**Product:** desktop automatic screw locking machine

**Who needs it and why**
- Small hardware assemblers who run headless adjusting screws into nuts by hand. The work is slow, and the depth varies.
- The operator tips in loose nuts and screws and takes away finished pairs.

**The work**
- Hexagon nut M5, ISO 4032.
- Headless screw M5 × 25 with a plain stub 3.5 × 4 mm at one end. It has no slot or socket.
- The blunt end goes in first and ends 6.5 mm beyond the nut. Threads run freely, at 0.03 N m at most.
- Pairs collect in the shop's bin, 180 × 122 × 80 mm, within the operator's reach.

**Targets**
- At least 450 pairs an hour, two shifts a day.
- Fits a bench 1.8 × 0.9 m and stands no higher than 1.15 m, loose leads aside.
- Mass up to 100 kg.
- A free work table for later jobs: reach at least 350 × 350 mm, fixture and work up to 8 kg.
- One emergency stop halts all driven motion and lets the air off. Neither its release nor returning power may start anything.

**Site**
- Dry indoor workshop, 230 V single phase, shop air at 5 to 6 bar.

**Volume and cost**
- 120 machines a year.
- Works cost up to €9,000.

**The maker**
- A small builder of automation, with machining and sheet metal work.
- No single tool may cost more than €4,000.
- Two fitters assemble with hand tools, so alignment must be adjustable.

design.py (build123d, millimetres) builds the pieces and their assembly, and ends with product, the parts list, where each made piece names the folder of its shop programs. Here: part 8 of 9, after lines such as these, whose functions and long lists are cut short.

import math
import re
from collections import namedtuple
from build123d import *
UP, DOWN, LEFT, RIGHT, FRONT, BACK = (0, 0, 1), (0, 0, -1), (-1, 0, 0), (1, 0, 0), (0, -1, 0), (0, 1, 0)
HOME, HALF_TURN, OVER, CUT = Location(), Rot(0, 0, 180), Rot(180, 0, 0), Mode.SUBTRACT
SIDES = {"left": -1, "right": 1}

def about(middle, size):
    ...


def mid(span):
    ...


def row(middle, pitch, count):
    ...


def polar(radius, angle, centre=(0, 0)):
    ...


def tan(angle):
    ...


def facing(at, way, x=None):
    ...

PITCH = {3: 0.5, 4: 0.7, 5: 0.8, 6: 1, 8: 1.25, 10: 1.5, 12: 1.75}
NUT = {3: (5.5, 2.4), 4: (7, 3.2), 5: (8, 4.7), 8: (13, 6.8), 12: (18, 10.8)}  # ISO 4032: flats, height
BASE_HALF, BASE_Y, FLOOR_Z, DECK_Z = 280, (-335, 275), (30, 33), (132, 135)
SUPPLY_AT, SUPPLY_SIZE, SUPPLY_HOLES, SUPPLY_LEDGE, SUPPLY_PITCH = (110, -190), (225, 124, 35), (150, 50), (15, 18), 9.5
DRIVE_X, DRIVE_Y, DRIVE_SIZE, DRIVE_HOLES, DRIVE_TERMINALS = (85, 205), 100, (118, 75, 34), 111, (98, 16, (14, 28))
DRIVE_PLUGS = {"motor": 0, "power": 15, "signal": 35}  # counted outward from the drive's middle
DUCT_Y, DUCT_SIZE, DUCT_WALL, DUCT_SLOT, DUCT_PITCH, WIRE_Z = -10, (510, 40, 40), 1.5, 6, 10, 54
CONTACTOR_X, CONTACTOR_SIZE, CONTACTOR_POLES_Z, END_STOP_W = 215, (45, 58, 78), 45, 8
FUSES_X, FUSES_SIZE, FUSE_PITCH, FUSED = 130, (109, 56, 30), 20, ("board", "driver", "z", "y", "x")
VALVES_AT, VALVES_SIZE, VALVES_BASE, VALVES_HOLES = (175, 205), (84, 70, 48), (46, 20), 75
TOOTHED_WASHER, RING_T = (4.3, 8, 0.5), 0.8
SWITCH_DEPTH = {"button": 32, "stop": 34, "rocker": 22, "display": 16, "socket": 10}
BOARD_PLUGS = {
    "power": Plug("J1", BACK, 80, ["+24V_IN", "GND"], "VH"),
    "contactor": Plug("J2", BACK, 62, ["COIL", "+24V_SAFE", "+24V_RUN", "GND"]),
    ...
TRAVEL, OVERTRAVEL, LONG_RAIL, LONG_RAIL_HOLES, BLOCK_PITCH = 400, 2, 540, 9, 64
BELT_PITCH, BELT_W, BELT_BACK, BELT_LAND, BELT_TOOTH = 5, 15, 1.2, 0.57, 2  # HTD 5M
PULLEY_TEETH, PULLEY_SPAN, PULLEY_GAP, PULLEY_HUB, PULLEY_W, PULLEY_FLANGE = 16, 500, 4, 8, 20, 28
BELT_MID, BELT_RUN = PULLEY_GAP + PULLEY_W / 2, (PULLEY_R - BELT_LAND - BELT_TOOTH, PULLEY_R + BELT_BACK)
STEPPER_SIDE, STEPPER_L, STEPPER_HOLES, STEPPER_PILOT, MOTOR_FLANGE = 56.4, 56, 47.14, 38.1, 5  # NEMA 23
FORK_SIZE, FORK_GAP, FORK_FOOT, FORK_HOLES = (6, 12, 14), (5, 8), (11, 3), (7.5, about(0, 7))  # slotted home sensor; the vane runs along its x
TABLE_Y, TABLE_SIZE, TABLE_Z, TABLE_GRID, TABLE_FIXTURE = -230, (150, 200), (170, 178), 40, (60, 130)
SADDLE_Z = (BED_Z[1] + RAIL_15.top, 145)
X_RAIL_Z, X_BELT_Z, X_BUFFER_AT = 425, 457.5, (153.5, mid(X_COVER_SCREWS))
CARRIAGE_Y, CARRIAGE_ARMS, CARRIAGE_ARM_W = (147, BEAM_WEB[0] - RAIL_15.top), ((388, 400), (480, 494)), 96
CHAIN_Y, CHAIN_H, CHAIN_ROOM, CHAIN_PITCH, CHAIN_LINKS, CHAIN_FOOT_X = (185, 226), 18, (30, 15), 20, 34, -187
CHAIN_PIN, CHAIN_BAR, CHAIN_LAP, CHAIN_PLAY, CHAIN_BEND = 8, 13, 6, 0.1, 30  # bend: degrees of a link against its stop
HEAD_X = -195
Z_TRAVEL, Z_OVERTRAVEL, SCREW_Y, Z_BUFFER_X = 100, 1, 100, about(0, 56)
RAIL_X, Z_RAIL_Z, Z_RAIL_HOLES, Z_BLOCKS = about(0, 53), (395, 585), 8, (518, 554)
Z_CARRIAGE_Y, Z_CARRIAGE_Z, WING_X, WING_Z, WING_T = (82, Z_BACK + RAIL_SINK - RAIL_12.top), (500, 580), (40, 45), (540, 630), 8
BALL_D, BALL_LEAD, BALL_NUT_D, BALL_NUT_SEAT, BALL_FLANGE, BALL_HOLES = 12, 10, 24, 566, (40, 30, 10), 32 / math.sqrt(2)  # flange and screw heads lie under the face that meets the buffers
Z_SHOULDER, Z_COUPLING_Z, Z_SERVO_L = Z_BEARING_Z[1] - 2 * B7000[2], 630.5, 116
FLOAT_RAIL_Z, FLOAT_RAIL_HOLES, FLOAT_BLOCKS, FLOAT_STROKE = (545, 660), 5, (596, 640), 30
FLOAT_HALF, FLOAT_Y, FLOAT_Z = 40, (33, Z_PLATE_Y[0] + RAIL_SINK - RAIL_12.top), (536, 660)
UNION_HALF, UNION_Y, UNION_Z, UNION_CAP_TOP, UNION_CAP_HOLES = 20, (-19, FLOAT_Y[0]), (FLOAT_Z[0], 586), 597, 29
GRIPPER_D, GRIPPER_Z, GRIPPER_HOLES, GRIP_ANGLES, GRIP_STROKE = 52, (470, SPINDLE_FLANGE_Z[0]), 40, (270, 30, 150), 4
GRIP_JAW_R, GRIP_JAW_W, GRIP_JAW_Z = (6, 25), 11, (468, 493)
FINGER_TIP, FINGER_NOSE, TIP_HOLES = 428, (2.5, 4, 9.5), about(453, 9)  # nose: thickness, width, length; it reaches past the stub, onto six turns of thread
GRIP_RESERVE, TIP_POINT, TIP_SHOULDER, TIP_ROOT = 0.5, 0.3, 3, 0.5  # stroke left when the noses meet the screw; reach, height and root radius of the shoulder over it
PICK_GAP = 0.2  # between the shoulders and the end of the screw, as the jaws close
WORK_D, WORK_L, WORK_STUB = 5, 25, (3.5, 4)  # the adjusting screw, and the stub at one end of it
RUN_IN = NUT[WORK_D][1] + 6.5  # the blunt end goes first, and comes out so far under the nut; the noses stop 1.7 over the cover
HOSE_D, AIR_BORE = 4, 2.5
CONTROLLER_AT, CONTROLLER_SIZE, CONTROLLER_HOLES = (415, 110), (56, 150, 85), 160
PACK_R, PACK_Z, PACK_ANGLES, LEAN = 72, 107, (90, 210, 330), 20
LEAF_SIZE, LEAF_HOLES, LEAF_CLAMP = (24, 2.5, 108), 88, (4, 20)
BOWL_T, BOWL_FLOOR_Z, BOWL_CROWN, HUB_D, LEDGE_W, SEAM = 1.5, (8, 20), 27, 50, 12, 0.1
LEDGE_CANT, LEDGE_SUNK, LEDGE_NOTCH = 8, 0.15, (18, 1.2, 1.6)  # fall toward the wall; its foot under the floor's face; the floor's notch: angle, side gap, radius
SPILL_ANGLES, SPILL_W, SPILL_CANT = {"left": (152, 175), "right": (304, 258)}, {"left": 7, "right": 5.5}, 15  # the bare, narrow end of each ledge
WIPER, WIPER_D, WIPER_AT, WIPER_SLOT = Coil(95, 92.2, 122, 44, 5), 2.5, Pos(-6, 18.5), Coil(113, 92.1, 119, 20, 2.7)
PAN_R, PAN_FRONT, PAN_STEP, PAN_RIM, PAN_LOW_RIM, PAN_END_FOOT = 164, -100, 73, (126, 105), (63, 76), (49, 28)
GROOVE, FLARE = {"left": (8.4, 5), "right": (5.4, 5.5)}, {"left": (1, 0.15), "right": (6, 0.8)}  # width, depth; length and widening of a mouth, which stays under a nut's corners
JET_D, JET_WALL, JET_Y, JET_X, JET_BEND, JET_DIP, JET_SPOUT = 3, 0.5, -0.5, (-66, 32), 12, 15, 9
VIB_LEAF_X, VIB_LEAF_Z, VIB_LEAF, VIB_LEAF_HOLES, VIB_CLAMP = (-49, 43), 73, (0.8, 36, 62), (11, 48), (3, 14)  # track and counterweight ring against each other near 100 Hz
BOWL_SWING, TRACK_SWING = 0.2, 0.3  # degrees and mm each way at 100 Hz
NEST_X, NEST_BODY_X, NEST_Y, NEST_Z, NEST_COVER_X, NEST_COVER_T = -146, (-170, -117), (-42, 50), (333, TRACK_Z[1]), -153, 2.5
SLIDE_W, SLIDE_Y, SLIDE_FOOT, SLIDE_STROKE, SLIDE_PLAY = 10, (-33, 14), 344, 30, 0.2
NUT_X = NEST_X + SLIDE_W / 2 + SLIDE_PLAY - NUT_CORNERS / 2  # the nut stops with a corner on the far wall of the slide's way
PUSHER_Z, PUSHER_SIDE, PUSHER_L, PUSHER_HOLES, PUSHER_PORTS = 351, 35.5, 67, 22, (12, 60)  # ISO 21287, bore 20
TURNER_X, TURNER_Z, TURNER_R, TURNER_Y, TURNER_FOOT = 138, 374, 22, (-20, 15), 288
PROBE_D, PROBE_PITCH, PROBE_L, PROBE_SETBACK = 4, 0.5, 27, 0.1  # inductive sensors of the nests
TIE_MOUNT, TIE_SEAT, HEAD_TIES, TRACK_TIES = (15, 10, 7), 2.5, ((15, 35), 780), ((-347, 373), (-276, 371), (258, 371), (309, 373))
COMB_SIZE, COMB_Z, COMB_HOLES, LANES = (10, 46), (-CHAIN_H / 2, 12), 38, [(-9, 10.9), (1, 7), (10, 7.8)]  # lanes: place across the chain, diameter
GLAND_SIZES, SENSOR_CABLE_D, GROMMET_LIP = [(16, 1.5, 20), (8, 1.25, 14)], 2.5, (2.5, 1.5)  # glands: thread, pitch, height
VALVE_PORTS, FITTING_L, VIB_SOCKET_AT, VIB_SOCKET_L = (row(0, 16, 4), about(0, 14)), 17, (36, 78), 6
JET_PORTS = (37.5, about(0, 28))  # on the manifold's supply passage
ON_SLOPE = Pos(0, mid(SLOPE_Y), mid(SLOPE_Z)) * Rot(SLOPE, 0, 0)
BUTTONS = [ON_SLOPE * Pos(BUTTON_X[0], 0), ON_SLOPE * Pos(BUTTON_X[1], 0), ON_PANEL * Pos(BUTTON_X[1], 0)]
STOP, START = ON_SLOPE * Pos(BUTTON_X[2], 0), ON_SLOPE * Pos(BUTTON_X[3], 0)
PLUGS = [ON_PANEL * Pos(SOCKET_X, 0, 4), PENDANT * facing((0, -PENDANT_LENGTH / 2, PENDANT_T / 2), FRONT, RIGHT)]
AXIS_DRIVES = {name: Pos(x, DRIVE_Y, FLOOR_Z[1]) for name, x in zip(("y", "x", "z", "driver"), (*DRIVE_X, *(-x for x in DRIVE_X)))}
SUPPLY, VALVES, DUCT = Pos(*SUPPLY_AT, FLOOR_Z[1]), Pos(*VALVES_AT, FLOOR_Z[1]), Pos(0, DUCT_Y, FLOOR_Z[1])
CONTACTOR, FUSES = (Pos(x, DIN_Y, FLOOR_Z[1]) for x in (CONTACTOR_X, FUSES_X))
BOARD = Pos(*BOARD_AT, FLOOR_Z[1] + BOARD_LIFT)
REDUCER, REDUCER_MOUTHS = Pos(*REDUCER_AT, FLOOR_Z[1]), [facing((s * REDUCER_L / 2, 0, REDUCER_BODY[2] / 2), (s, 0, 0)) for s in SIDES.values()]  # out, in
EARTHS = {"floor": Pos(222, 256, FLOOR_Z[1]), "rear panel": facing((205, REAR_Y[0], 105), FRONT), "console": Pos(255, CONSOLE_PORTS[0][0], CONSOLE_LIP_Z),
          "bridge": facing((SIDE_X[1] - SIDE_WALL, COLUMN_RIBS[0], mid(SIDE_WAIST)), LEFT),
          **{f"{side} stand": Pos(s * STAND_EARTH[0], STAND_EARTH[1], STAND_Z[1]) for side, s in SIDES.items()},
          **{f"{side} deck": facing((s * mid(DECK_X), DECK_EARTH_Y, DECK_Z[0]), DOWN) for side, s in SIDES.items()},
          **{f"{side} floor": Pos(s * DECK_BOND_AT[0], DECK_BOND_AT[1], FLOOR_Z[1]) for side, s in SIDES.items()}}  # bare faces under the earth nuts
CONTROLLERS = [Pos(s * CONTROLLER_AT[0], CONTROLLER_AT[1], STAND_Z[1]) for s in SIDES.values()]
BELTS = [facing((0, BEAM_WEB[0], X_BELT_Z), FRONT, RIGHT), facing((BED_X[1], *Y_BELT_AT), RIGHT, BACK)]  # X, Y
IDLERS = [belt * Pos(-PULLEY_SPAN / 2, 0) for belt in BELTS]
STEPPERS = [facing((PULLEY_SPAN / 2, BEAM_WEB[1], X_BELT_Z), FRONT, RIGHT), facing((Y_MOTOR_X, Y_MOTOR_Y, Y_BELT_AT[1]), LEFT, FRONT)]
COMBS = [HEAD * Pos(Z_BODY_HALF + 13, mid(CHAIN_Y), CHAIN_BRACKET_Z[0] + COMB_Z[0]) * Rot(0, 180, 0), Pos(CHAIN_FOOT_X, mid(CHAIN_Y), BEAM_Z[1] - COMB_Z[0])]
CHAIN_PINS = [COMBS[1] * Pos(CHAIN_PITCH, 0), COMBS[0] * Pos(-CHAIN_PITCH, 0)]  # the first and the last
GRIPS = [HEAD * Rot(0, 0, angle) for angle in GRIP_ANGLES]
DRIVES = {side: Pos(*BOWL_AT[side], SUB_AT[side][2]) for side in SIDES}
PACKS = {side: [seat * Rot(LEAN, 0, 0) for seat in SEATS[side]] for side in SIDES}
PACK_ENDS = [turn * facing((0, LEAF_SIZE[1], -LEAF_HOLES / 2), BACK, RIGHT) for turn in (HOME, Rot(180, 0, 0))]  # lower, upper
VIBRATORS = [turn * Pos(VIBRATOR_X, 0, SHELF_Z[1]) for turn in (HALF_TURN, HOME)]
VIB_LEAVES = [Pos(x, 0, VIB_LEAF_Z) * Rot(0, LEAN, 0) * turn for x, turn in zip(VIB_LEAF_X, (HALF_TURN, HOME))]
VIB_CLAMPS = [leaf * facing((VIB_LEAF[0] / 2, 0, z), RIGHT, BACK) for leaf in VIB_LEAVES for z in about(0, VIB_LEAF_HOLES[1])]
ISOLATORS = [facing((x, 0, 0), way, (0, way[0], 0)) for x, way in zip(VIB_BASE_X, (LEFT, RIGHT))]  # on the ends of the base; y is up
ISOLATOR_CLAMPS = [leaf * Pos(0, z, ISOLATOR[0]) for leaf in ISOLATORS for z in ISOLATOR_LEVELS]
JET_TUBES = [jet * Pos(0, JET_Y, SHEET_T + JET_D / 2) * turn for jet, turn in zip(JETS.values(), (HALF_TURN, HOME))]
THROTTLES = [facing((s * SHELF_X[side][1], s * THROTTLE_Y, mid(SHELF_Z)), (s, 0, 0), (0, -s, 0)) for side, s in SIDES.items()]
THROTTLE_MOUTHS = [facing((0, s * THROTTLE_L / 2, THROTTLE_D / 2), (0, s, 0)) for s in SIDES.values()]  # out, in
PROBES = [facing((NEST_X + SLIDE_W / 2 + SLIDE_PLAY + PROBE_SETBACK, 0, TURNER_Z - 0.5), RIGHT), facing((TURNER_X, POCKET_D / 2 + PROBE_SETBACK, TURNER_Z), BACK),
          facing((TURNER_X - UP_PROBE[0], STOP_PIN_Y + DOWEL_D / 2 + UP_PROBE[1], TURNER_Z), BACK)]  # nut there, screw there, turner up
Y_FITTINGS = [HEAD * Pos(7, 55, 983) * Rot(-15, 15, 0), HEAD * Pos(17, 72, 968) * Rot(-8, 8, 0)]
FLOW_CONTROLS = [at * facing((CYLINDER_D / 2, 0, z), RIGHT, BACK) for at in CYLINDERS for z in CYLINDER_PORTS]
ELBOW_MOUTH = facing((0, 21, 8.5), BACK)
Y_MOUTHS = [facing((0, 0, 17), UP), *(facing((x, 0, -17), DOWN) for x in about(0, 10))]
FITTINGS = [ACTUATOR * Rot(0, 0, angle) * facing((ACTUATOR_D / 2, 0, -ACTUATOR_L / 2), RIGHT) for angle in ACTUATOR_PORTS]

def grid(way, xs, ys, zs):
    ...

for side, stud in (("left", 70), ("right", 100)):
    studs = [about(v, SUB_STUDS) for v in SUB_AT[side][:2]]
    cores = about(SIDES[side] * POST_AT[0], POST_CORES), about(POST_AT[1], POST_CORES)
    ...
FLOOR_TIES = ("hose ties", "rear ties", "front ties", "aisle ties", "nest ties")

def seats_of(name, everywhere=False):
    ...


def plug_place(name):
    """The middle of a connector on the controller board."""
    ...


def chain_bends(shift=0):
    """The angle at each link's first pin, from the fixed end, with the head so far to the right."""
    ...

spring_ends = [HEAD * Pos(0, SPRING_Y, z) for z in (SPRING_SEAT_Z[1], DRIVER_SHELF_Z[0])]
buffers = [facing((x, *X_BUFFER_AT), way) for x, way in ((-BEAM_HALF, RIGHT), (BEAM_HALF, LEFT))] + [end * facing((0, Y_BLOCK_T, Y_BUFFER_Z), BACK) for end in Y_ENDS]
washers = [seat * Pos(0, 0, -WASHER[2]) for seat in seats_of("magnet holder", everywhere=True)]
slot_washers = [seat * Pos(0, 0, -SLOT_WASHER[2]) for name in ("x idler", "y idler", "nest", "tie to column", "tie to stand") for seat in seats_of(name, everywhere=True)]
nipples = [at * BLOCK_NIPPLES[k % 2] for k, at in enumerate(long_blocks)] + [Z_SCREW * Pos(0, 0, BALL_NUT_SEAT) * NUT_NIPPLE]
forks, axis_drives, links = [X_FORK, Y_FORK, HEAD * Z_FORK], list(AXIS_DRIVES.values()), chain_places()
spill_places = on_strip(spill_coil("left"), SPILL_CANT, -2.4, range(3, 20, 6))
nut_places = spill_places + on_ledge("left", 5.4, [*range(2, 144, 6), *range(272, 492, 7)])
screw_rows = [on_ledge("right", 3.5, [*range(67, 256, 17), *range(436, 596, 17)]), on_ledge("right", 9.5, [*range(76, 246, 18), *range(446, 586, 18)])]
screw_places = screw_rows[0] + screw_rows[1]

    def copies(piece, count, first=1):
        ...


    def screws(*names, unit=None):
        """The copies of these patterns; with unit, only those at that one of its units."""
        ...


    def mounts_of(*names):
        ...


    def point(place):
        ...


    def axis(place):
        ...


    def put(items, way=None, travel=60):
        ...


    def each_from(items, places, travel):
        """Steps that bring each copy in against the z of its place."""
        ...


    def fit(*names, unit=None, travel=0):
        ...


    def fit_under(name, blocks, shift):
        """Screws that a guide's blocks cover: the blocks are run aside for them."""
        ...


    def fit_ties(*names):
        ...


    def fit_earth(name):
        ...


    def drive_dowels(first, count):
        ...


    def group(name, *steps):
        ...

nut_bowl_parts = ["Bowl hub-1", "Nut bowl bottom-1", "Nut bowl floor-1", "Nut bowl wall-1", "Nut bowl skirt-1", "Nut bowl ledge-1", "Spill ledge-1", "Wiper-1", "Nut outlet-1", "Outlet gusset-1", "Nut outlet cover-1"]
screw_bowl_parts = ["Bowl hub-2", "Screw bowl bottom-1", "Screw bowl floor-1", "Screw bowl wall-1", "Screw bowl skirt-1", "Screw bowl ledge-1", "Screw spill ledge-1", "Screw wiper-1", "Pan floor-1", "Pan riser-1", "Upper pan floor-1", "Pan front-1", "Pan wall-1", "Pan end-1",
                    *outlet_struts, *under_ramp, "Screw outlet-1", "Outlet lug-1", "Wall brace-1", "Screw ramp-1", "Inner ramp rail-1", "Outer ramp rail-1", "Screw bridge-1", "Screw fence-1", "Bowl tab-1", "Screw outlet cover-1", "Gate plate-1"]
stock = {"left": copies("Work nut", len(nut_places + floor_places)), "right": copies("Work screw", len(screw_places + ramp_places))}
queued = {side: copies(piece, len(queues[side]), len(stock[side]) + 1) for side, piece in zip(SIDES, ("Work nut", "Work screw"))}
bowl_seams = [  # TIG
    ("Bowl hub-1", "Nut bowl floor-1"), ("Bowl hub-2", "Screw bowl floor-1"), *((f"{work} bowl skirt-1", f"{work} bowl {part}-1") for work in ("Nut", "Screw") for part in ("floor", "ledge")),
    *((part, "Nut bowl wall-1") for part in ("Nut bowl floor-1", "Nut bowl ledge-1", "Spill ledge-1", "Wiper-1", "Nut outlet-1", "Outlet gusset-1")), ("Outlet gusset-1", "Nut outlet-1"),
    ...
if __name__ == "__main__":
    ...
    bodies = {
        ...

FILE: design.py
        "z screw": ["Ball screw-1", *copies("Thrust bearing inner", 2), "Foot bearing inner-1", "Z spacer-1", "Lock nut-1", "Z coupling-1", "Z motor shaft-1"],
        "z slide": ["Z carriage-1", "Z plate-1", "Ball nut-1", *copies("Z rail block", 4), *copies("Float rail", 2), "Cylinder yoke-1", *copies("Float cylinder", 2), *copies("Cylinder nut", 2), *copies("Flow control", 4), *copies("Y fitting", 2),
                    "Z vane-1", "Spring seat-1", "Balance spring-1", "Grease nipple-5", *copies("Reed switch", 2), *copies("Switch band", 2), *screws("z carriage", "ball nut", "z plate", "float rails", "spring seat", "yoke", "z vane")],
        "driver": ["Float plate-1", *copies("Float rail block", 4), *copies("Float piston", 2), *copies("Push rod", 2), *copies("Stop sleeve", 2), "Flag rod-1", "Driver shelf-1", "Driver foot-1",
                   "Driver housing-1", "Driver lid-1", "Driver gland-1", "Driver motor-1", "Union body-1", "Union cap-1", "Union sleeve-1", "Spring rod-1", *copies("Rotary seal", 3), *copies("Sleeve O-ring", 3), *copies("Spindle bearing outer", 2),
                   *copies("Push-in elbow", 2), *screws("float plate", "union", "union cap", "driver shelf", "driver motor", "driver foot", "driver lid", "sleeve locks")],
        "spindle": ["Spindle-1", "Spindle nut-1", *copies("Spindle bearing inner", 2), "Driver coupling-1", "Driver motor shaft-1", "Gripper-1", *copies("Port O-ring", 2), *screws("gripper", "spindle lock")],
        **{f"jaw {k + 1}": [f"Gripper jaw-{k + 1}", f"Finger-{k + 1}", f"Finger tip-{k + 1}", *screws("fingers", "finger tips", unit=k)] for k in range(3)},
        "nut slide": ["Nut slide-1", "Slide shim-1", "Slide piston-1", *screws("slide stud")],
        "turner": ["Turner rotor-1", "Vane shaft-1", *copies("Dowel", 2, 11), *screws("rotor")],
    }

    def joint(name, kind, on, moves, at, way, limits=None, **more):
        return {"name": name, "type": kind, "on": on, "moves": moves, "at": list(at), "axis": list(way), **({"range": list(limits)} if limits else {}), **more}

    def chain(shift):
        return {name: round(bend - drawn, 3) for name, bend, drawn in zip(link_names, chain_bends(shift), chain_bends()) if name not in link_names[21:24]}

    link_names = [f"chain link {k + 1}" for k in range(CHAIN_LINKS)]
    x_range = [s * (TRAVEL / 2 + OVERTRAVEL) - HEAD_X for s in (-1, 1)]
    y_range, z_range = (-OVERTRAVEL, TRAVEL + OVERTRAVEL), (-Z_TRAVEL - Z_OVERTRAVEL, Z_OVERTRAVEL)
    joints = [
        joint("x axis", "slide", "frame", "x carriage", (HEAD_X, CARRIAGE_Y[1], X_RAIL_Z), RIGHT, x_range),
        joint("y axis", "slide", "frame", "table", (0, TABLE_Y, SADDLE_Z[0]), BACK, y_range),
        joint("z axis", "slide", "x carriage", "z slide", (HEAD_X, Z_CARRIAGE_Y[1], mid(Z_BLOCKS)), UP, z_range, after={"x axis": -HEAD_X, **chain(-HEAD_X)}),  # over the table; a track or nest takes less
        joint("z screw", "hinge", "x carriage", "z screw", (HEAD_X, SCREW_Y, Z_SHOULDER), UP),
        joint("float", "slide", "z slide", "driver", (HEAD_X, FLOAT_Y[1], mid(FLOAT_BLOCKS)), DOWN, (0, FLOAT_STROKE)),
        joint("spindle", "hinge", "driver", "spindle", (HEAD_X, 0, mid(UNION_Z)), DOWN),
        *(joint(f"jaw {k + 1}", "slide", "spindle", f"jaw {k + 1}", point(at * Pos(mid(GRIP_JAW_R), 0, mid(GRIP_JAW_Z))), axis(at * facing((0, 0, 0), RIGHT)), (0, GRIP_STROKE)) for k, at in enumerate(GRIPS)),
        joint("nut slide", "slide", "frame", "nut slide", (NEST_X, 0, PUSHER_Z), BACK, (0, SLIDE_STROKE)),
        joint("turner", "hinge", "frame", "turner", (TURNER_X, 0, TURNER_Z), FRONT, (0, 90)),
    ]
    stops = [{"joint": name, "at": at, "between": [moving, fixed]} for name, limits, moving, ends in (
        ("x axis", x_range, "X carriage-1", copies("Buffer", 2)),
        ("y axis", y_range, "Saddle-1", copies("Buffer", 2, 3)),
        ("z axis", z_range, "Z carriage-1", copies("Z buffer", 2)),
        ("float", [0], "Float piston-1", ["Float cylinder-1"]),
        ("float", [FLOAT_STROKE], "Stop sleeve-1", ["Float cylinder-1"]),
        ("nut slide", (0, SLIDE_STROKE), "Slide piston-1", ["Slide cylinder-1"] * 2),
        *(("turner", [angle], pin, [screw]) for angle, pin, screw in zip((0, 90), copies("Dowel", 2, 11), screws("turner stops"))),
        *((f"jaw {n}", (0, GRIP_STROKE), f"Gripper jaw-{n}", ["Gripper-1"] * 2) for n in (1, 2, 3))) for at, fixed in zip(limits, ends)]
    couples = [{"follows": "z screw", "drive": "z axis", "ratio": -360 / BALL_LEAD, "between": ["Ball screw-1", "Ball nut-1"], "unit": True}]
    motors = [
        # Steppers: 0.75 N m at 600 rpm and 1.2 N m at rest, on a pitch radius of 12.7
        {"joint": "x axis", "by": ["Stepper motor-1", "Stepper shaft-1"], "rated": 58, "peak": 90, "speed": 800},
        {"joint": "y axis", "by": ["Stepper motor-2", "Stepper shaft-2"], "rated": 58, "peak": 90, "speed": 800},
        # Servos: 0.32 N m, 0.95 at peak; the ball screw passes 90%
        {"joint": "z axis", "by": ["Z motor-1", "Z motor shaft-1"], "rated": 180, "peak": 530, "speed": 500, "brake": True},
        {"joint": "spindle", "by": ["Driver motor-1", "Driver motor shaft-1"], "rated": 0.32, "peak": 0.95, "speed": 6000},
        {"joint": "float", "by": ["Float cylinder-1", "Float piston-1"], "rated": 170, "peak": 205, "speed": 200},
        # The screw is run to a depth, which the float's reed switch reports, and never tightened: that takes 0.03 N m at most, and the jaws slip at 0.09. One piston moves all three together
        *({"joint": f"jaw {n}", "by": ["Gripper-1", f"Gripper jaw-{n}"], "rated": 60, "peak": 72, "speed": 50} for n in (1, 2, 3)),
        {"joint": "nut slide", "by": ["Slide cylinder-1", "Slide piston-1"], "rated": 157, "peak": 188, "speed": 200},
        {"joint": "turner", "by": ["Vane actuator-1", "Vane shaft-1"], "rated": 0.12, "peak": 0.14, "speed": 360},
    ]
    joins = [
        ["Display-1", "Console-1", "snap"], ["Power switch-1", "Console-1", "snap"], ["Mains inlet-1", "Rear panel-1", "snap"],
        ["Duct lid-1", "Wiring duct-1", "snap"], *([unit, "DIN rail-1", "clamp"] for unit in copies("Rail end clamp", 3)),
        *([f"Switch band-{n}", f"{piece}-{n}", "clamp"] for n in (1, 2) for piece in ("Float cylinder", "Reed switch")),
        *([f"Dowel-{2 * k + n}", f"{piece}-1", "press"] for k, piece in enumerate(("Left column", "Right column", "X carriage", "Z bearing block", "Z motor plate", "Turner rotor")) for n in (1, 2)),
        *([liner, "Chute-1", "glue"] for liner in copies("Chute liner", 2)),
        ["Bin-1", "Deck-1", "rests"], ["Pendant-1", "Deck-2", "rests"],
        ["Z coupling-1", "Ball screw-1", "clamp"], ["Z coupling-1", "Z motor shaft-1", "clamp"], ["Foot bearing inner-1", "Ball screw-1", "press"],
        ["Driver coupling-1", "Spindle-1", "clamp"], ["Driver coupling-1", "Driver motor shaft-1", "clamp"],
        *([f"Idler bearing outer-{k + 1}", f"Idler pulley-{k // 2 + 1}", "press"] for k in range(4)),
        *([a, b, "weld"] for a, b in bowl_seams),
        # The work lies loose, and travels as the feeders shake
        *([nut, "Spill ledge-1" if k < len(spill_places) else "Nut bowl ledge-1" if k < len(nut_places) else "Nut bowl floor-1", "rests"] for k, nut in enumerate(stock["left"])),
        *([screw, "Screw bowl ledge-1" if k < len(screw_places) else "Screw ramp-1", "rests"] for k, screw in enumerate(stock["right"])),
        *([item, track, "rests"] for side, track in zip(SIDES, ("Nut track-1", "Screw track-1")) for item in queued[side]),
    ]

    def idler_steps(k):
        n, out = k + 1, axis(IDLERS[k])
        rings = [[f"Idler bearing {ring}-{2 * k + j}" for ring in ("inner", "outer")] for j in (1, 2)]
        return [group(f"idler {n}", put(f"Idler pulley-{n}"), put(rings[0], [-v for v in out], 12), put(rings[1], out, 12), put(f"Idler pin-{n}", [-v for v in out], 30), put(f"Circlip-{n}", out, 6)),
                put(f"@idler {n}", out, 50), put(f"Slot washer-{n}", [-v for v in out], 35), *fit("xy"[k] + " idler")]

    def stepper_steps(k):
        n, out = k + 1, axis(STEPPERS[k])
        return [group(f"stepper {n}", put([f"Stepper motor-{n}", f"Stepper shaft-{n}"]), put(f"Drive pulley-{n}", out, 25), *fit("pulleys", unit=k)),
                put(f"@stepper {n}", [-v for v in out], 100), *fit("xy"[k] + " motor")]

    for k, name in enumerate("xy"):
        n = k + 1
        bodies[f"{name} pulley"] = [f"Drive pulley-{n}", f"Stepper shaft-{n}", *screws("pulleys", unit=k)]
        bodies[f"{name} idler"] = [f"Idler pulley-{n}", *copies("Idler bearing outer", 2, 2 * k + 1)]
        joints += [joint(f"{name} {wheel}", "hinge", "frame", f"{name} {wheel}", point(BELTS[k] * Pos(u, 0, BELT_MID)), axis(BELTS[k])) for wheel, u in zip(("idler", "pulley"), about(0, PULLEY_SPAN))]
        couples += [{"follows": f"{name} pulley", "drive": f"{name} axis", "ratio": -360 / (PULLEY_TEETH * BELT_PITCH), "between": [f"Drive pulley-{n}", f"Belt clamp plate-{n}"], "belt": f"Timing belt-{n}"},
                    {"follows": f"{name} idler", "drive": f"{name} pulley", "between": [f"Idler pulley-{n}", f"Drive pulley-{n}"], "belt": f"Timing belt-{n}"}]

    # The drag chain is hinged from link to link, starting on the beam; its last pin is in the end on the head
    for name, before, copy, at, bend in zip(link_names, ["frame", *link_names], copies("Chain link", CHAIN_LINKS), links, chain_bends()):
        bodies[name] = [copy]
        joints += [joint(name, "hinge", before, name, point(at), FRONT, (round(-bend, 3), round(CHAIN_BEND - bend, 3)), limp=True)]
    loops = [{"between": [link_names[-1], "x carriage"], "at": point(CHAIN_PINS[1]), "axis": list(FRONT)}]

    def leaf_spring(leaf, middle, length, body):
        return {"copy": leaf, "from": ["frame", point(middle * Pos(0, 0, -length / 2))], "to": [body, point(middle * Pos(0, 0, length / 2))]}

    through_wall = {part: (axis(Rot(0, 0, angle) * facing((0, 0, 0), RIGHT)), 40) for part, angle in (("Wiper-1", WIPER_SLOT.start + 190), ("Pan front-1", PAN_FRONT))}
    feeder_steps, springs = [], [{"copy": "Balance spring-1", "from": ["z slide", point(spring_ends[0])], "to": ["driver", point(spring_ends[1])]}]
    for k, (side, work, parts) in enumerate(zip(SIDES, ("Nut", "Screw"), (nut_bowl_parts, screw_bowl_parts))):
        n, Side, tooling = k + 1, side.title(), {"left": ["left outlet"], "right": ["right outlet", "gate"]}[side]
        leaves, clamps, bolts = copies("Bowl leaf spring", 3, 3 * k + 1), copies("Bowl leaf clamp", 6, 6 * k + 1), screws(f"{side} packs")
        second_leaves, shims = (copies("Bowl tuning spring", 3), copies("Bowl shim", 6)) if side == "left" else (copies("Bowl leaf spring", 3, 7), [])
        strips, bars = copies("Track leaf spring", 2, 2 * k + 1), copies("Track leaf clamp", 4, 4 * k + 1)
        pack_ends, jet = [DRIVES[side] * pack * end for pack in PACKS[side] for end in PACK_ENDS], [f"{Side} jet plate-1", f"Jet tube-{n}"]
        joins += [[*jet, "solder"]]  # silver, by torch
        bodies[f"{side} bowl"] = [f"{Side} top frame-1", f"Bowl armature-{n}", f"Clamp cone-{n}", *parts, *stock[side], *clamps[1::2], *shims[1::2], *bolts[6:], *screws("bowl armature", "bowl", unit=k), *screws(*tooling)]
        bodies[f"{side} track"] = [f"Track support-{n}", f"Track armature-{n}", f"{work} track-1", f"{work} track strip-1", f"Queue sensor-{n}", f"Queue emitter-{n}", *jet, *queued[side], *bars[1::2],
                                   *screws("track leaves", "track armature", "sensors", "emitters", "jets", unit=k), *screws(f"{side} track", f"{side} strip"), *mounts_of("track ties")[2 * k:2 * n], *screws("track ties")[2 * k:2 * n]]
        # A bowl twists on its leaves and rises by 0.1 as it does; a track swings on a flat arc. Neither has a pivot or a guide
        joints += [joint(f"{side} bowl", "hinge", "frame", f"{side} bowl", point(DRIVES[side] * Pos(0, 0, PACK_Z)), UP, (-BOWL_SWING, BOWL_SWING)),
                   joint(f"{side} track", "slide", "frame", f"{side} track", point(VIBRATORS[k] * VIB_LEAVES[0]), axis(VIBRATORS[k] * VIB_CLAMPS[0]), (-TRACK_SWING, TRACK_SWING))]
        springs += [leaf_spring(leaf, DRIVES[side] * PACKS[side][i % 3] * Pos(0, (i // 3 - 0.5) * LEAF_SIZE[1]), LEAF_HOLES, f"{side} bowl") for i, leaf in enumerate(leaves + second_leaves)]
        springs += [leaf_spring(leaf, VIBRATORS[k] * at, VIB_LEAF_HOLES[1], f"{side} track") for leaf, at in zip(strips, VIB_LEAVES)]
        motors += [{"joint": f"{side} bowl", "by": [f"Bowl magnet core-{n}", f"Bowl armature-{n}"], "rated": 3, "peak": 4, "speed": 125},
                   {"joint": f"{side} track", "by": [f"Track magnet core-{n}", f"Track armature-{n}"], "rated": 18, "peak": 25, "speed": 190}]
        feet, pads = copies("Levelling foot", 4, 4 * k + 1), copies("Levelling pad", 4, 4 * k + 1)
        feeder_steps += [
            group(f"{side} top frame", put(f"{Side} top frame-1"), put(f"Bowl armature-{n}", DOWN), *fit("bowl armature", unit=k)),
            group(f"{side} bowl", put(parts[0]), *(put(part, *through_wall.get(part, (UP, 160))) for part in parts[1:]), *fit(*tooling)),
            group(f"{side} drive", put(f"{Side} drive base-1"), put(f"Magnet gland-{n}", DOWN), put(copies("Rubber mount", 3, 3 * k + 1), DOWN), put(f"Foot ring-{n}", DOWN), put(f"{Side} sub plate-1", DOWN),
                  *fit("mounts", "foot ring", "magnet studs", "magnet jam nuts", unit=k),
                  put(screws("magnet seat nuts", unit=k), UP), put([f"Bowl magnet {part}-{n}" for part in ("plate", "core", "coil")], UP), *fit("magnet nuts", unit=k), *(put(layer, UP) for layer in (leaves, shims, second_leaves) if layer),
                  *each_from(clamps[::2], pack_ends[::2], 20), *each_from(bolts[:6], seats_of(f"{side} packs")[:6], 28), put(f"@{side} top frame", UP),
                  *each_from(clamps[1::2], pack_ends[1::2], 20), *each_from(bolts[6:], seats_of(f"{side} packs")[6:], 28), put(f"Drive casing-{n}", UP, 140), *fit(f"{side} casing")),
            group(f"{side} track support", put(f"Track support-{n}"), put(f"Track armature-{n}", DOWN), *fit("track armature", unit=k)),
            group(f"{side} vibrator", put(f"Counterweight-{n}"),
                  *each_from(strips, [VIBRATORS[k] * at for at in VIB_CLAMPS[::2]], 20), put(f"@{side} track support", FRONT),
                  *each_from(bars, [VIBRATORS[k] * at for at in VIB_CLAMPS], 15), *fit("track leaves", unit=k), put([f"Inner hanger-{n}", f"Outer hanger-{n}"], FRONT), *fit("hangers", unit=k),
                  put(f"Vibrator socket plate-{n}", UP, 80), put([f"Track magnet {part}-{n}" for part in ("holder", "core", "coil")], (0, -SIDES[side], 0)), put(f"Vibrator socket-{n}", (0, SIDES[side], 0)),
                  put(f"Vibrator side plate-{n}", UP, 80), *each_from(copies("Washer", 4, 4 * k + 1), washers[4 * k:], 10), *fit("magnet holder", "side plates", unit=k),
                  *each_from(copies("Isolating leaf spring", 2, 2 * k + 1), [VIBRATORS[k] * at for at in ISOLATORS], 15), put(f"Vibrator base-{n}", DOWN),
                  *each_from(copies("Isolator clamp", 4, 4 * k + 1), [VIBRATORS[k] * at for at in ISOLATOR_CLAMPS], 15), *fit("isolators", unit=k)),
            group(f"{side} jet", put(jet[0]), put(jet[1], UP)),
            group(f"{side} feeder", put(f"{Side} stand plate-1"), *fit_earth(f"{side} stand"), put(f"Post-{n}", UP), *fit(f"{side} post foot"), put(screws(f"{side} leveller nuts"), DOWN),
                  *(put(pair, DOWN) for pair in zip(feet, pads)), put([f"Feeder controller-{n}", f"Feeder panel-{n}"], UP), *fit(f"{side} controller", f"{side} studs"),
                  put(screws(f"{side} stud nuts")[::2], UP, 100), put(screws(f"{side} stud nuts")[1::2], UP, 100), put(f"@{side} drive", UP), put(screws(f"{side} plate nuts"), UP, 200),
                  put(f"@{side} bowl", UP), put(f"Clamp cone-{n}", UP, 120), *fit("bowl", unit=k),
                  put(f"{Side} shelf-1", UP), *fit(f"{side} post head"), put(f"Vibrator riser-{n}", UP), *fit("vibrator riser", "vibrator nuts", unit=k),
                  put(f"@{side} vibrator", UP), *({"put": screws("vibrator base", unit=k)[i:i + 2], "path": [[0, 0, 46], [SIDES[side] * x, 0, 0], [0, -150, 0]]} for i, x in ((0, -20), (2, 20))),
                  put(f"{work} track-1", UP), *fit(f"{side} track"), put(queued[side], UP), put(f"{work} track strip-1", UP), *fit(f"{side} strip"),
                  put(f"@{side} jet", UP), put(f"Jet throttle-{n}", FRONT), *fit("jets", "throttles", unit=k),
                  put(f"Queue sensor-{n}", UP), put(f"Queue emitter-{n}", FRONT), *fit("sensors", "emitters", unit=k), put(f"{work} upright-1", FRONT, 90), *fit(f"{work.lower()} upright")),
            put(f"@{side} feeder", (SIDES[side], 0, 0), 300)]

    def unit_of(piece, n):
        return [f"{piece}-{n}", *copies(f"{piece} block", 2, 2 * n - 1)]

    def filling(items, places, cant=LEDGE_CANT):
        """The work drops into the middle of its bowl and goes outward down the cant, a twelfth of the turn at a time."""
        twelfths = {}
        for item, at in zip(items, places):
            twelfths.setdefault(round(math.degrees(math.atan2(at.position.Y, at.position.X)) / 30) % 12, []).append(item)
        return [{"put": some, "path": [*(point(Pos(*polar(-LEDGE_W, 30 * k), z)) for z in (LEDGE_W * tan(cant) + 0.4, 0.2)), [0, 0, 200]]} for k, some in twelfths.items()]

    def bearing(name, n):
        return [f"{name} bearing inner-{n}", f"{name} bearing outer-{n}"]

    x_blocks, y_blocks = unit_of("Long rail", 1)[1:], unit_of("Long rail", 2)[1:]
    order = [
        # Base and electrics
        put("Floor plate-1"), put(copies("Rubber foot", 4), DOWN), *fit("feet", "foot nuts"),
        put(copies("Cross bar", 2), UP), put("Left side rail-1", LEFT), put("Right side rail-1", RIGHT), *fit("floor to cross bars", "floor to rails", "cross bars"),
        group("console", put("Console-1"), put("Left cheek-1", LEFT), put("Right cheek-1", RIGHT), *fit("cheeks"),
              *each_from([*copies("Push button", 3), "Start button-1", "Emergency stop-1"], [*BUTTONS, START, STOP], 45),
              *each_from([*copies("Button nut", 4), "Stop button nut-1"], [at * OVER for at in (*BUTTONS, START, STOP)], 32),
              put(["Display-1", "Display keys-1", "Display window-1"], axis(ON_SLOPE)), put(["Power switch-1", "Power switch rocker-1"], FRONT), put("Pendant socket-1", FRONT)),
        put("@console", FRONT, 80), *fit("floor to console"), *fit_earth("console"), *fit_earth("floor"), *fit_earth("left floor"), *fit_earth("right floor"),
        put("Left column-1", LEFT), put("Right column-1", RIGHT), *fit("columns"), *drive_dowels(1, 4), *fit_earth("bridge"),
        *fit_ties(*FLOOR_TIES, "cross ties", "left wall ties", "right wall ties"), put(copies("Floor grommet", 2), UP, 10),
        put("DIN rail-1", UP, 150), *fit("din rail", "din rail nuts"), *(put(unit, LEFT, 200) for unit in ("Rail end clamp-3", "Stop contactor-1", "Rail end clamp-2", "Fuse module-1", "Rail end clamp-1")),
        group("valves", put("Valve manifold-1"), put(["Main air fitting-1", *copies("Silencer", 2)], BACK, 10)), put("@valves", UP, 150), put("Float regulator-1", UP, 150), *fit("float regulator", travel=60),
        put(["Power supply-1", "Wiring duct-1", *copies("Standoff", 6)], UP, 150), put("Controller board-1", UP, 150),
        *({"put": [f"{kind} drive-2"], "path": [[-s * 10, 0, 0], [0, 0, 150]]} for kind, s in (("Stepper", 1), ("Servo", -1))), put(["Stepper drive-1", "Servo drive-1"], UP, 150),
        *fit("drives", "duct", travel=60), *fit("supply", "valves", "standoffs", "board"), put(copies("Deck post", 4), UP), put("Duct lid-1", UP, 100),
        # Y axis
        group("y drive", put("Y bed-1"), put(unit_of("Long rail", 2), UP), *fit_under("y rail", y_blocks, (0, -130, 0)), put("Y motor bracket-1", RIGHT), *fit("y bracket"), *stepper_steps(1), *idler_steps(1),
              {"put": ["Timing belt-2"], "in_place": "wound"},  # endless: it is slipped over its pulleys with the idler slack
              {"put": ["Belt clamp plate-2"], "path": [[0, 0, -5], [40, 0, 0]]}, put("Home sensor bracket-1", LEFT), *fit("home bracket"), put("Home sensor-2", UP), *fit("y home"), *fit_ties("bed ties")),
        put(copies("Y gutter", 2), UP, 120), *fit("gutters"), put("Panel grommet-3", RIGHT, 10), put("@y drive", UP, 120), *fit_under("bed", y_blocks, (0, 100, 0)), *each_from(copies("Grease nipple", 2, 3), nipples[2:], 6),
        group("saddle", put("Saddle-1"), put(copies("Table riser", 2), UP), *fit("risers"), put("Home vane-2", DOWN), *fit("y vane")),
        put("Y belt clamp-1", UP), put("@saddle", UP), *fit("saddle", "y clamp"),
        put(copies("Y end block", 2), UP), *fit("y end blocks"), *each_from(copies("Buffer", 2, 3), buffers[2:], 8),
        put("Y cover-1", UP), *fit("y cover"), put(copies("Y end plate", 2), UP), *fit("y end plates"), put("Table-1", UP), *fit("table"),
        # Bridge
        group("x carriage", put("X carriage-1"), put("X belt clamp-1", BACK), *fit("x clamp"), put("Belt clamp plate-1", DOWN), *fit("x jaw"), put("Home vane-1", BACK), *fit("x vane")),

        group("beam", put("Beam-1"), put(unit_of("Long rail", 1), FRONT), *fit_under("x rail", x_blocks, (-130, 0, 0)), *stepper_steps(0), *idler_steps(0),
              *each_from(copies("Grease nipple", 2), nipples, 6), put("Home sensor-1", FRONT), {"put": screws("x home"), "path": [[0, -14, 0], [0, 0, -2], [0, -60, 0]]}, put("Beam grommet-1", UP, 10), put("@x carriage", FRONT), *fit("x carriage"),
              {"put": ["Timing belt-1"], "in_place": "wound"},  # endless: it is laid in its clamp first, and slipped over its pulleys before the carriage goes on
              put(copies("Beam hatch", 2), BACK), *fit("hatches"),
              group("left end", put("Left end block-1"), put("Buffer-1", RIGHT)), group("right end", put("Right end block-1"), put("Buffer-2", LEFT)),
              put("@left end", LEFT), put("@right end", RIGHT), *fit("beam ends")),
        put("@beam", UP), *fit("beam to columns"), put("Beam cover-1", FRONT), *fit("x cover"), put(["Left beam cap-1", "Right beam cap-1"], UP), *fit("beam caps"),
        # Z axis
        put("Z body-1", FRONT), *fit("z body"), *drive_dowels(5, 2), put(["Motor gland-1", "Lead gland-1"], BACK, 10),
        group("z carriage", put("Z carriage-1"), put("Z vane-1", UP), *fit("z vane")),
        put(unit_of("Z rail", 1), FRONT), put(unit_of("Z rail", 2), FRONT), *fit_under("z rails", copies("Z rail block", 4), (0, 0, 85)), put("@z carriage", FRONT, 80), *fit("z carriage"),
        put(["Ball screw-1", "Ball nut-1"], UP, 430), *fit("ball nut"), put("Grease nipple-5", BACK), put(bearing("Foot", 1), DOWN), put("Z foot plate-1", DOWN), *fit("z foot"), put(["Z buffer-1", "Z buffer-3"], UP, 10),
        group("z bearing", put("Z bearing block-1"), put(bearing("Thrust", 1), UP), put(bearing("Thrust", 2), UP), put("Z bearing retainer-1", UP), *fit("retainer"), put(["Z buffer-2", "Z buffer-4"], DOWN)),
        put("@z bearing", UP, 230), *fit("z bearing block"), *drive_dowels(7, 2), put("Home sensor-3", UP, 200), {"put": screws("z home"), "path": [[0, -21, 0], [0, 0, 200]]},
        put("Z spacer-1", UP, 200), put("Lock nut-1", UP, 200), put("Z coupling-1", UP, 200),
        put("Z motor plate-1", FRONT), *fit("z motor plate"), *drive_dowels(9, 2), put(["Z motor-1", "Z motor shaft-1"], UP, 160), *fit("z motor"),
        put("Z top plate-1", UP), *fit("z top"), put("Z cover-1", FRONT), *fit("z cover"), put("Chain bracket-1", UP), *fit("chain bracket"),
        group("chain", put("Fixed chain end-1"), *({"put": [link], "in_place": "opened"} for link in (*copies("Chain link", CHAIN_LINKS), "Moving chain end-1"))),  # sprung over the pins
        put("@chain", BACK, 80), *fit("head comb", "foot comb"), *fit_ties("head ties"),
        # Driver
        group("gripper", put(["Gripper-1", *copies("Gripper jaw", 3)]), put(copies("Finger", 3), DOWN), *fit("fingers"), put(copies("Finger tip", 3), DOWN), *fit("finger tips"),
              put(copies("Port O-ring", 2), UP), put("Spindle-1", UP), *fit("gripper")),
        group("union sleeve", put("Union sleeve-1"), {"put": [*copies("Rotary seal", 3), *copies("Sleeve O-ring", 3)], "in_place": "opened"}),  # folded in and stretched on
        group("spindle unit", put("Union body-1"), put(bearing("Spindle", 1), UP), put("@union sleeve", UP), put(bearing("Spindle", 2), UP),
              put("Union cap-1", UP), *fit("union cap"), put("@gripper", DOWN, 120), put("Spindle nut-1", UP, 70), *fit("spindle lock"), put("Driver coupling-1", UP),
              put(copies("Push-in elbow", 2), RIGHT)),
        group("float", put("Z plate-1"), put(unit_of("Float rail", 1), FRONT), put(unit_of("Float rail", 2), FRONT), *fit_under("float rails", copies("Float rail block", 4), (0, 0, 80)),
              put("Spring seat-1", FRONT), *fit("spring seat"), put("Float plate-1", FRONT), *fit("float plate"), put("@spindle unit", FRONT), *fit("union")),
        put("@float", FRONT), *fit("z plate"),
        group("driver", put("Driver foot-1"), put(["Driver motor-1", "Driver motor shaft-1"], UP), *fit("driver motor"), put("Driver housing-1", UP, 100), put("Driver shelf-1", DOWN),
              *fit("driver foot"), put("Driver lid-1", UP), *fit("driver lid"), put("Driver gland-1", UP), put("Spring rod-1", DOWN)),
        put("Balance spring-1", UP, 250), put("@driver", UP, 270), *fit("driver shelf"), put(copies("Push rod", 2), UP, 160),
        group("yoke", put("Cylinder yoke-1"), *(put([f"Float cylinder-{n}", f"Float piston-{n}"], UP) for n in (1, 2)), put(copies("Cylinder nut", 2), DOWN)),
        put("@yoke", UP, 170), *fit("yoke"), put(copies("Stop sleeve", 2), UP), *fit("sleeve locks"), put("Flag rod-1", UP),
        *each_from(copies("Flow control", 4), FLOW_CONTROLS, 20), *({"put": [f"Reed switch-{n}"], "path": [[x, 0, 0], [0, 0, 250]]} for n, x in ((1, 4), (2, -4))), {"put": copies("Switch band", 2), "in_place": "wound"}, put(copies("Y fitting", 2), UP),
        # Feeders and nests
        *feeder_steps,
        put(copies("Stand tie", 2), BACK, 100), *each_from(copies("Slot washer", 8, 5), slot_washers[4:], 10), *fit("tie to stand", "tie to column"),
        *fit_ties("track ties", "shelf ties"), group("chute", put("Chute-1"), put(copies("Chute liner", 2), UP)), put("@chute", RIGHT, 20), *fit("chute"),
        group("nut nest", put(["Slide cylinder-1", "Slide piston-1", *copies("Slide switch", 2)]), *fit("slide stud"), put("Slide shim-1", BACK), put("Nut slide-1", BACK), put("Nest body-1", BACK, 80), *fit("pusher"),
              put("Nest cover-1", UP), *fit("nest cover"), put(copies("Slide flow control", 2), LEFT), put("Nest sensor-1", RIGHT), put("Sensor nut-1", RIGHT)),
        put("@nut nest", RIGHT), put(copies("Slot washer", 2, 3), LEFT, 10), *fit("nest"),
        group("rotor", put("Turner rotor-1"), *drive_dowels(11, 2)),
        group("turner stops", put("Turner stop block-1"), *fit("turner stop nuts", "turner stops")),
        group("turner", put("Turner housing-1"), put(["Vane actuator-1", "Vane shaft-1"], FRONT), put("@rotor", BACK), *fit("rotor", "actuator"), put("@turner stops", BACK), put("Sensor bar-1", BACK), *fit("sensor bar"),
              *each_from(copies("Push-in fitting", 2), FITTINGS, 20), put(copies("Nest sensor", 2, 2), BACK), put(copies("Sensor nut", 2, 2), BACK)),
        put("@turner", LEFT), *fit("turner"),
        # Covers
        *(step for n, side in enumerate(SIDES, 1) for step in (group(f"{side} deck", put(f"Deck-{n}"), *fit_earth(f"{side} deck")), put(f"@{side} deck", BACK, 620))),
        group("rear panel", put("Rear panel-1"), put("Mains inlet-1", BACK), put("Fan-1", FRONT), put(copies("Panel grommet", 2), BACK, 10), *fit_earth("rear panel"),
              group("air set", put("Filter regulator-1"), put("Dump valve-1", LEFT), put("Stop valve-1", RIGHT), put("Main air elbow-1", RIGHT), put("Silencer-3", BACK)),
              put("@air set", BACK), *fit("fan", "regulator")),
        put("@rear panel", BACK), *fit("rear panel"),
        put("Bin-1", FRONT, 230), put(["Pendant-1", "Pendant screen-1", "Pendant keypad-1"], UP), *each_from(copies("Pendant plug", 2), PLUGS, 20),
        *filling(stock["left"], spill_places, SPILL_CANT), *filling(stock["left"][len(spill_places):], nut_places[len(spill_places):]),
        *filling(stock["right"], screw_rows[0]), *filling(stock["right"][len(screw_rows[0]):], screw_rows[1]),
        put(stock["left"][len(nut_places):] + stock["right"][len(screw_places):], UP, 200),
    ]

    def jaws(opening):
        return {f"jaw {n}": opening for n in (1, 2, 3)}

    def feeders(phase):
        return {f"{side} {part}": phase * swing for side in SIDES for part, swing in (("bowl", BOWL_SWING), ("track", TRACK_SWING))}

    def traverse(seconds, spans):
        count = math.ceil(abs(spans["x axis"][1] - spans["x axis"][0]) / (2 * CHAIN_PITCH))
        poses = [{name: round(a + (b - a) * (k + 1) / count, 3) for name, (a, b) in spans.items()} for k in range(count)]
        return [{"move": pose | chain(pose["x axis"]) | feeders((-1) ** k * (k + 1 < count)), "seconds": round(seconds / count, 3), "steady": True} for k, pose in enumerate(poses)]

    at_screw, at_nut = TURNER_X - HEAD_X, NUT_X - HEAD_X
    approach = FLOAT_STROKE - RUN_IN  # the float brings the screw to the nut, follows it in, and sets its depth by the stop sleeves
    grip_z = TURNER_Z + TURNER_R + PICK_GAP - FINGER_TIP - FINGER_NOSE[2]
    start_z = NEST_Z[1] - GROOVE["left"][1] + NUT[WORK_D][1] + WORK_L + approach - FINGER_TIP - FINGER_NOSE[2]
    show = [
        *traverse(1.2, {"x axis": (0, at_screw), "y axis": (0, 300), "turner": (0, 90), **jaws((0, GRIP_STROKE))}),
        {"move": {"z axis": grip_z}, "seconds": 0.5},
        {"move": jaws(GRIP_RESERVE), "seconds": 0.2},
        {"move": {"z axis": 0}, "seconds": 0.4},
        *traverse(1, {"x axis": (at_screw, at_nut), "turner": (90, 0)}),
        {"move": {"z axis": start_z, "float": approach}, "seconds": 0.4},
        {"move": {"spindle": 360, "float": approach + PITCH[WORK_D]}, "seconds": 0.3, "steady": True},  # slowly, until the thread has caught
        {"move": {"spindle": round(360 * RUN_IN / PITCH[WORK_D]), "float": FLOAT_STROKE}, "seconds": 1.1, "steady": True},
        {"move": jaws(GRIP_STROKE), "seconds": 0.2},
        {"move": {"z axis": 0, "float": 0}, "seconds": 0.4},
        {"move": {"nut slide": SLIDE_STROKE}, "seconds": 0.3},
        *traverse(0.7, {"x axis": (at_nut, 0), "y axis": (300, 0), "nut slide": (SLIDE_STROKE, 0), **jaws((GRIP_STROKE, 0))}),
    ]

    def end(on, by, place, **more):
        return {"on": on, "by": by, "at": point(place), "out": axis(place), **more}

    def tie(name, k, d, along, aside=0):
        seat = seats_of(f"{name} ties", everywhere=True)[k]
        return {"tie": mounts_of(f"{name} ties")[k], "at": point(seat * Pos(aside, 0, TIE_MOUNT[2] - TIE_SEAT + d / 2)), "along": list(along)}

    def breakout(at, along):
        return {"at": list(at), "along": list(along)}

    def run(*way, **how):
        """Ends and holds by name, free lengths as numbers, and the points that the fitter leads it through."""
        return {"via": [list(step) if isinstance(step, tuple) else step for step in way], **how}

    def line(name, cable, start, finish, *runs, **more):
        return {"name": name, "ends": {"a": start, "b": finish}, "runs": list(runs), "cables": [{**cable, "from": "a", "to": "b"}], **more}

    def dressed(*way, **how):
        """Bent by hand along its points, which give its length."""
        return run(*[part for step in way[:-1] for part in ((step, 0) if isinstance(step, str) else (step,))], way[-1], dressed=True, **how)

    def ducted(lane, x_in, x_out, z_in=WIRE_Z):
        """Points through the wiring duct, from slot to slot: straight across it, or along one of its lanes."""
        if abs(x_out - x_in) <= DUCT_PITCH:
            return list(zip((x_in, x_out), about(DUCT_Y, 24), (z_in, WIRE_Z)))
        y, z, lead = row(DUCT_Y, 6, 4)[lane % 4], WIRE_Z - 5 * (3 - lane // 4), math.copysign(30, x_out - x_in)
        return [(x_in, y, z_in), *([(x_in + lead, y, z), (x_out - lead, y, z)] if abs(x_out - x_in) > 70 else []), (x_out, y, WIRE_Z)]

    def strands(nets, size, amps, start="a", finish="b"):
        return [[net, f"{start}.{k + 1}", f"{finish}.{k + 1}", f"{size} {WIRE_COLOURS[net]}", amps] for k, net in enumerate(nets)]

    def loom(name, wires, start, finish, *runs, **more):
        return {"name": name, "after": WIRED_BASE, "ends": {"a": start, "b": finish}, "runs": list(runs), "wires": wires, **more}

    def cores(nets, amps, pins=None):
        return [[net, str(k + 1), str(pins[k] if pins else k + 1), CORE_COLOURS[k], amps] for k, net in enumerate(nets)]

    def board_cable(name, plug, amps, finish, *runs, kind="control", pins=None, **more):
        nets = BOARD_PLUGS[plug].nets
        return line(name, {"kind": f"{len(nets)}x0.14 {kind} cable", "cores": cores(nets, amps, pins)}, on_board(plug), finish, *runs, after=WIRED_BASE, **more)

    def patch_cable(name, plug, amps, finish, *runs, **more):
        """Bought with a JST plug on each end, pin for pin."""
        return line(name, {"kind": f"{len(BOARD_PLUGS[plug].nets)}x0.14 control cable", "amps": amps}, on_board(plug) | {"fitted_in_place": False}, finish, *runs, after=WIRED_BASE, **more)

    def on_board(name):
        return {"board": "Controller board-1", "ref": BOARD_PLUGS[name].ref, "keyed": "by the marker on its lead", "fitted_in_place": True}

    def over_board(name, outward=0, z=64):
        """A point above a connector, or so far beyond its edge of the board."""
        (x, y, _), (u, v, _) = point(BOARD * Pos(*plug_place(name))), BOARD_PLUGS[name].edge
        return x + u * outward, y + v * outward, z

    def board_to_duct(name, lane, x_out):
        return [over_board(name, z=76), *ducted(lane, DUCT_PITCH * round(over_board(name)[0] / DUCT_PITCH), x_out, WIRE_Z + 5)]

    def sensor_cable(name, kind="robot"):
        pins = [[net, str(k + 1), str(k + 1), {"+24V": "brown", "+24V_RUN": "brown", "GND": "blue"}.get(net, "black"), 0.02] for k, net in enumerate(BOARD_PLUGS[name].nets)]
        return {"kind": f"{len(pins)}x0.1 {kind} cable", "d": SENSOR_CABLE_D, "from": name, "to": f"{name} plug", "cores": pins}

    def home_lead(n):
        return end(f"Home sensor-{n}", "solder", forks[n - 1] * facing((-FORK_SIZE[0] / 2, 0, FORK_FOOT[1]), LEFT), row=axis(forks[n - 1] * facing((0, 0, 0), BACK)), pitch=2.5)

    def home_harness(name, n, holds, *runs):
        return {"name": f"{name.capitalize()} lead", "after": "@beam", "ends": {name: home_lead(n), f"{name} plug": on_board(name)}, "holds": holds,
                "runs": list(runs), "cables": [sensor_cable(name, "PVC")]}

    def supply_screws(first, count):
        y = sum(row(0, SUPPLY_PITCH, 9)[first - 1:first - 1 + count]) / count
        return end("Power supply-1", "fork M4", SUPPLY * facing(((SUPPLY_SIZE[0] - SUPPLY_LEDGE[0]) / 2, y, SUPPLY_LEDGE[1]), RIGHT), row=list(UP),
                   pins={str(k + 1): point(SUPPLY * Pos((SUPPLY_SIZE[0] - SUPPLY_LEDGE[0]) / 2, v, SUPPLY_LEDGE[1])) for k, v in enumerate(row(y, SUPPLY_PITCH, count))})

    def ferrules(on, place, pitch):
        return end(on, "ferrule", place, row=list(RIGHT), pitch=pitch)

    def contactor_side(way, x, z):
        return ferrules("Stop contactor-1", CONTACTOR * facing((x, way[1] * CONTACTOR_SIZE[1] / 2, z), way), 10)

    def fuse_inputs(x):
        return ferrules("Fuse module-1", FUSES * Pos(x, -20, FUSES_SIZE[2]), 7.5)

    def fuse_output(name):
        return ferrules("Fuse module-1", FUSES * facing((row(0, FUSE_PITCH, len(FUSED))[FUSED.index(name)], FUSES_SIZE[1] / 2, WIRE_Z - FLOOR_Z[1]), BACK), 5)

    def spades(on, place, pitch):
        return end(on, "spade 6.3", place, row=list(RIGHT), pitch=pitch)

    def earth_ring(name, way):
        return {"on": screws(f"{name} earth")[0], "by": "ring M4", "at": point(EARTHS[name] * Pos(0, 0, TOOTHED_WASHER[2] + NUT[4][1])), "out": list(way), "row": axis(EARTHS[name])}

    def behind(place, kind, v=0):
        return place * facing((0, v, -SWITCH_DEPTH[kind]), DOWN)

    def valve_port(k):
        return end("Valve manifold-1", "fitting", VALVES * grid(UP, *VALVE_PORTS, VALVES_SIZE[2])[k])

    def reducer(mouth):
        return end("Float regulator-1", "fitting", REDUCER * REDUCER_MOUTHS[mouth])

    def hose_set(name, hose, ends, first_port, holds, *runs, sensors={}, jet={}, reduced=None):
        """Hoses to the valves, and what is tied to them: the leads of sensors, and the supply of a track's air jet. The reduced one ends on the float's regulator."""
        valves = {f"{key} valve": reducer(0) if key == reduced else valve_port(first_port + k) for k, key in enumerate(ends)}
        return {"name": name, "after": OPEN_BASE, "ends": ends | valves | jet | sensors | {f"{key} plug": on_board(key) for key in sensors}, "holds": holds, "runs": list(runs),
                "cables": [{**hose, "from": key, "to": f"{key} valve"} for key in ends] + [sensor_cable(key) for key in sensors] + [{**CLEAR_HOSE, "from": "jet", "to": "jet port"}] * bool(jet)}

    def throttle(k, mouth):
        return end(f"Jet throttle-{k + 1}", "fitting", THROTTLES[k] * THROTTLE_MOUTHS[mouth])

    def jet_supply(k):
        return {"jet": throttle(k, 1), "jet port": end("Valve manifold-1", "fitting", VALVES * grid(UP, *JET_PORTS, VALVES_BASE[1])[k])}

    def jet_hose(k, *way):
        tail = end(f"Jet tube-{k + 1}", "fitting", JET_TUBES[k] * facing((JET_X[1], 0, 0), RIGHT))
        return line(f"{list(SIDES)[k].title()} jet hose", CLEAR_HOSE, tail, throttle(k, 0), run("a", *way, "b"))

    def nest_lead(n):
        return end(f"Nest sensor-{n}", "lead", PROBES[n - 1] * Pos(0, 0, PROBE_L))

    def run_input(k):
        s = list(SIDES.values())[k]
        return end(f"Feeder controller-{k + 1}", "M8 3", CONTROLLERS[k] * facing((-s * CONTROLLER_SIZE[0] / 2, -37, 45), (-s, 0, 0)))

    def nest_holds(side, on_track):
        """Outward along the track, down past the shelf, and beside the board."""
        k, s = list(SIDES).index(side), SIDES[side]
        return {**{f"track {j}": tie("track", k + 1 + s * j, on_track * SENSOR_CABLE_D, (s, 0, 0)) for j in (0, 1)}, "shelf": tie("shelf", k, 2 * HOSE_D + 1, DOWN), "floor": tie("nest", 0, 2.4 * SENSOR_CABLE_D, FRONT, 3 * s)}

    def flow_control(n):
        return end(f"Flow control-{n}", "fitting", FLOW_CONTROLS[n - 1] * ELBOW_MOUTH)

    def y_fitting(n, mouth):
        return end(f"Y fitting-{n}", "fitting", Y_FITTINGS[n - 1] * Y_MOUTHS[mouth])

    def stepper_lead(n):
        return end(f"Stepper motor-{n}", "lead", STEPPERS[n - 1] * facing((STEPPER_SIDE / 2, 0, -20), RIGHT))

    def drive_plug(name, plug, pins):
        (_, depth, zs), drive = DRIVE_TERMINALS, AXIS_DRIVES[name]
        x, y = math.copysign(1, drive.position.X) * DRIVE_PLUGS[plug], -DRIVE_SIZE[1] / 2
        mouth = facing((x, y - depth / 2, zs[1]), UP) if plug == "motor" else facing((x, y - depth, mid(zs)), FRONT)
        copy = [*copies("Stepper drive", 2), *copies("Servo drive", 2)][list(AXIS_DRIVES).index(name)]
        return end(copy, f"pluggable {3.81 if plug == 'signal' else 5.08} {pins}", drive * mouth, row=list(RIGHT), fitted_in_place=True, keyed="by the marker on its lead")

    def combs(lane):
        return {name: {"by": f"{kind} chain end-1", "at": point(comb * Pos(0, LANES[lane][0])), "along": list(RIGHT)} for name, kind, comb in zip(("chain head", "chain foot"), ("Moving", "Fixed"), COMBS)}

    IN_CHAIN = run("chain head", (CHAIN_LINKS + 2) * CHAIN_PITCH, "chain foot", chain=True)
    WIRED_BASE, OPEN_BASE = "Deck post-1", "@turner"  # the last pieces before the duct's lid, and before the decks
    IN_DUCT, EARTH_WIRE = {"in": "Wiring duct-1"}, [["PE", "a.1", "b.1", "1 mm2 green-yellow"]]
    WIRE_COLOURS = {"L": "brown", "L_ON": "brown", "N": "blue", "N_ON": "blue", "PE": "green-yellow", "GND": "black", **{net: "red" for net in ("+24V_IN", "+24V_MAIN", "+24V_DRIVES")}}
    MAINS = ("L", "N", "PE")
    CORE_COLOURS = ("white", "brown", "green", "yellow", "grey", "pink")  # DIN 47100
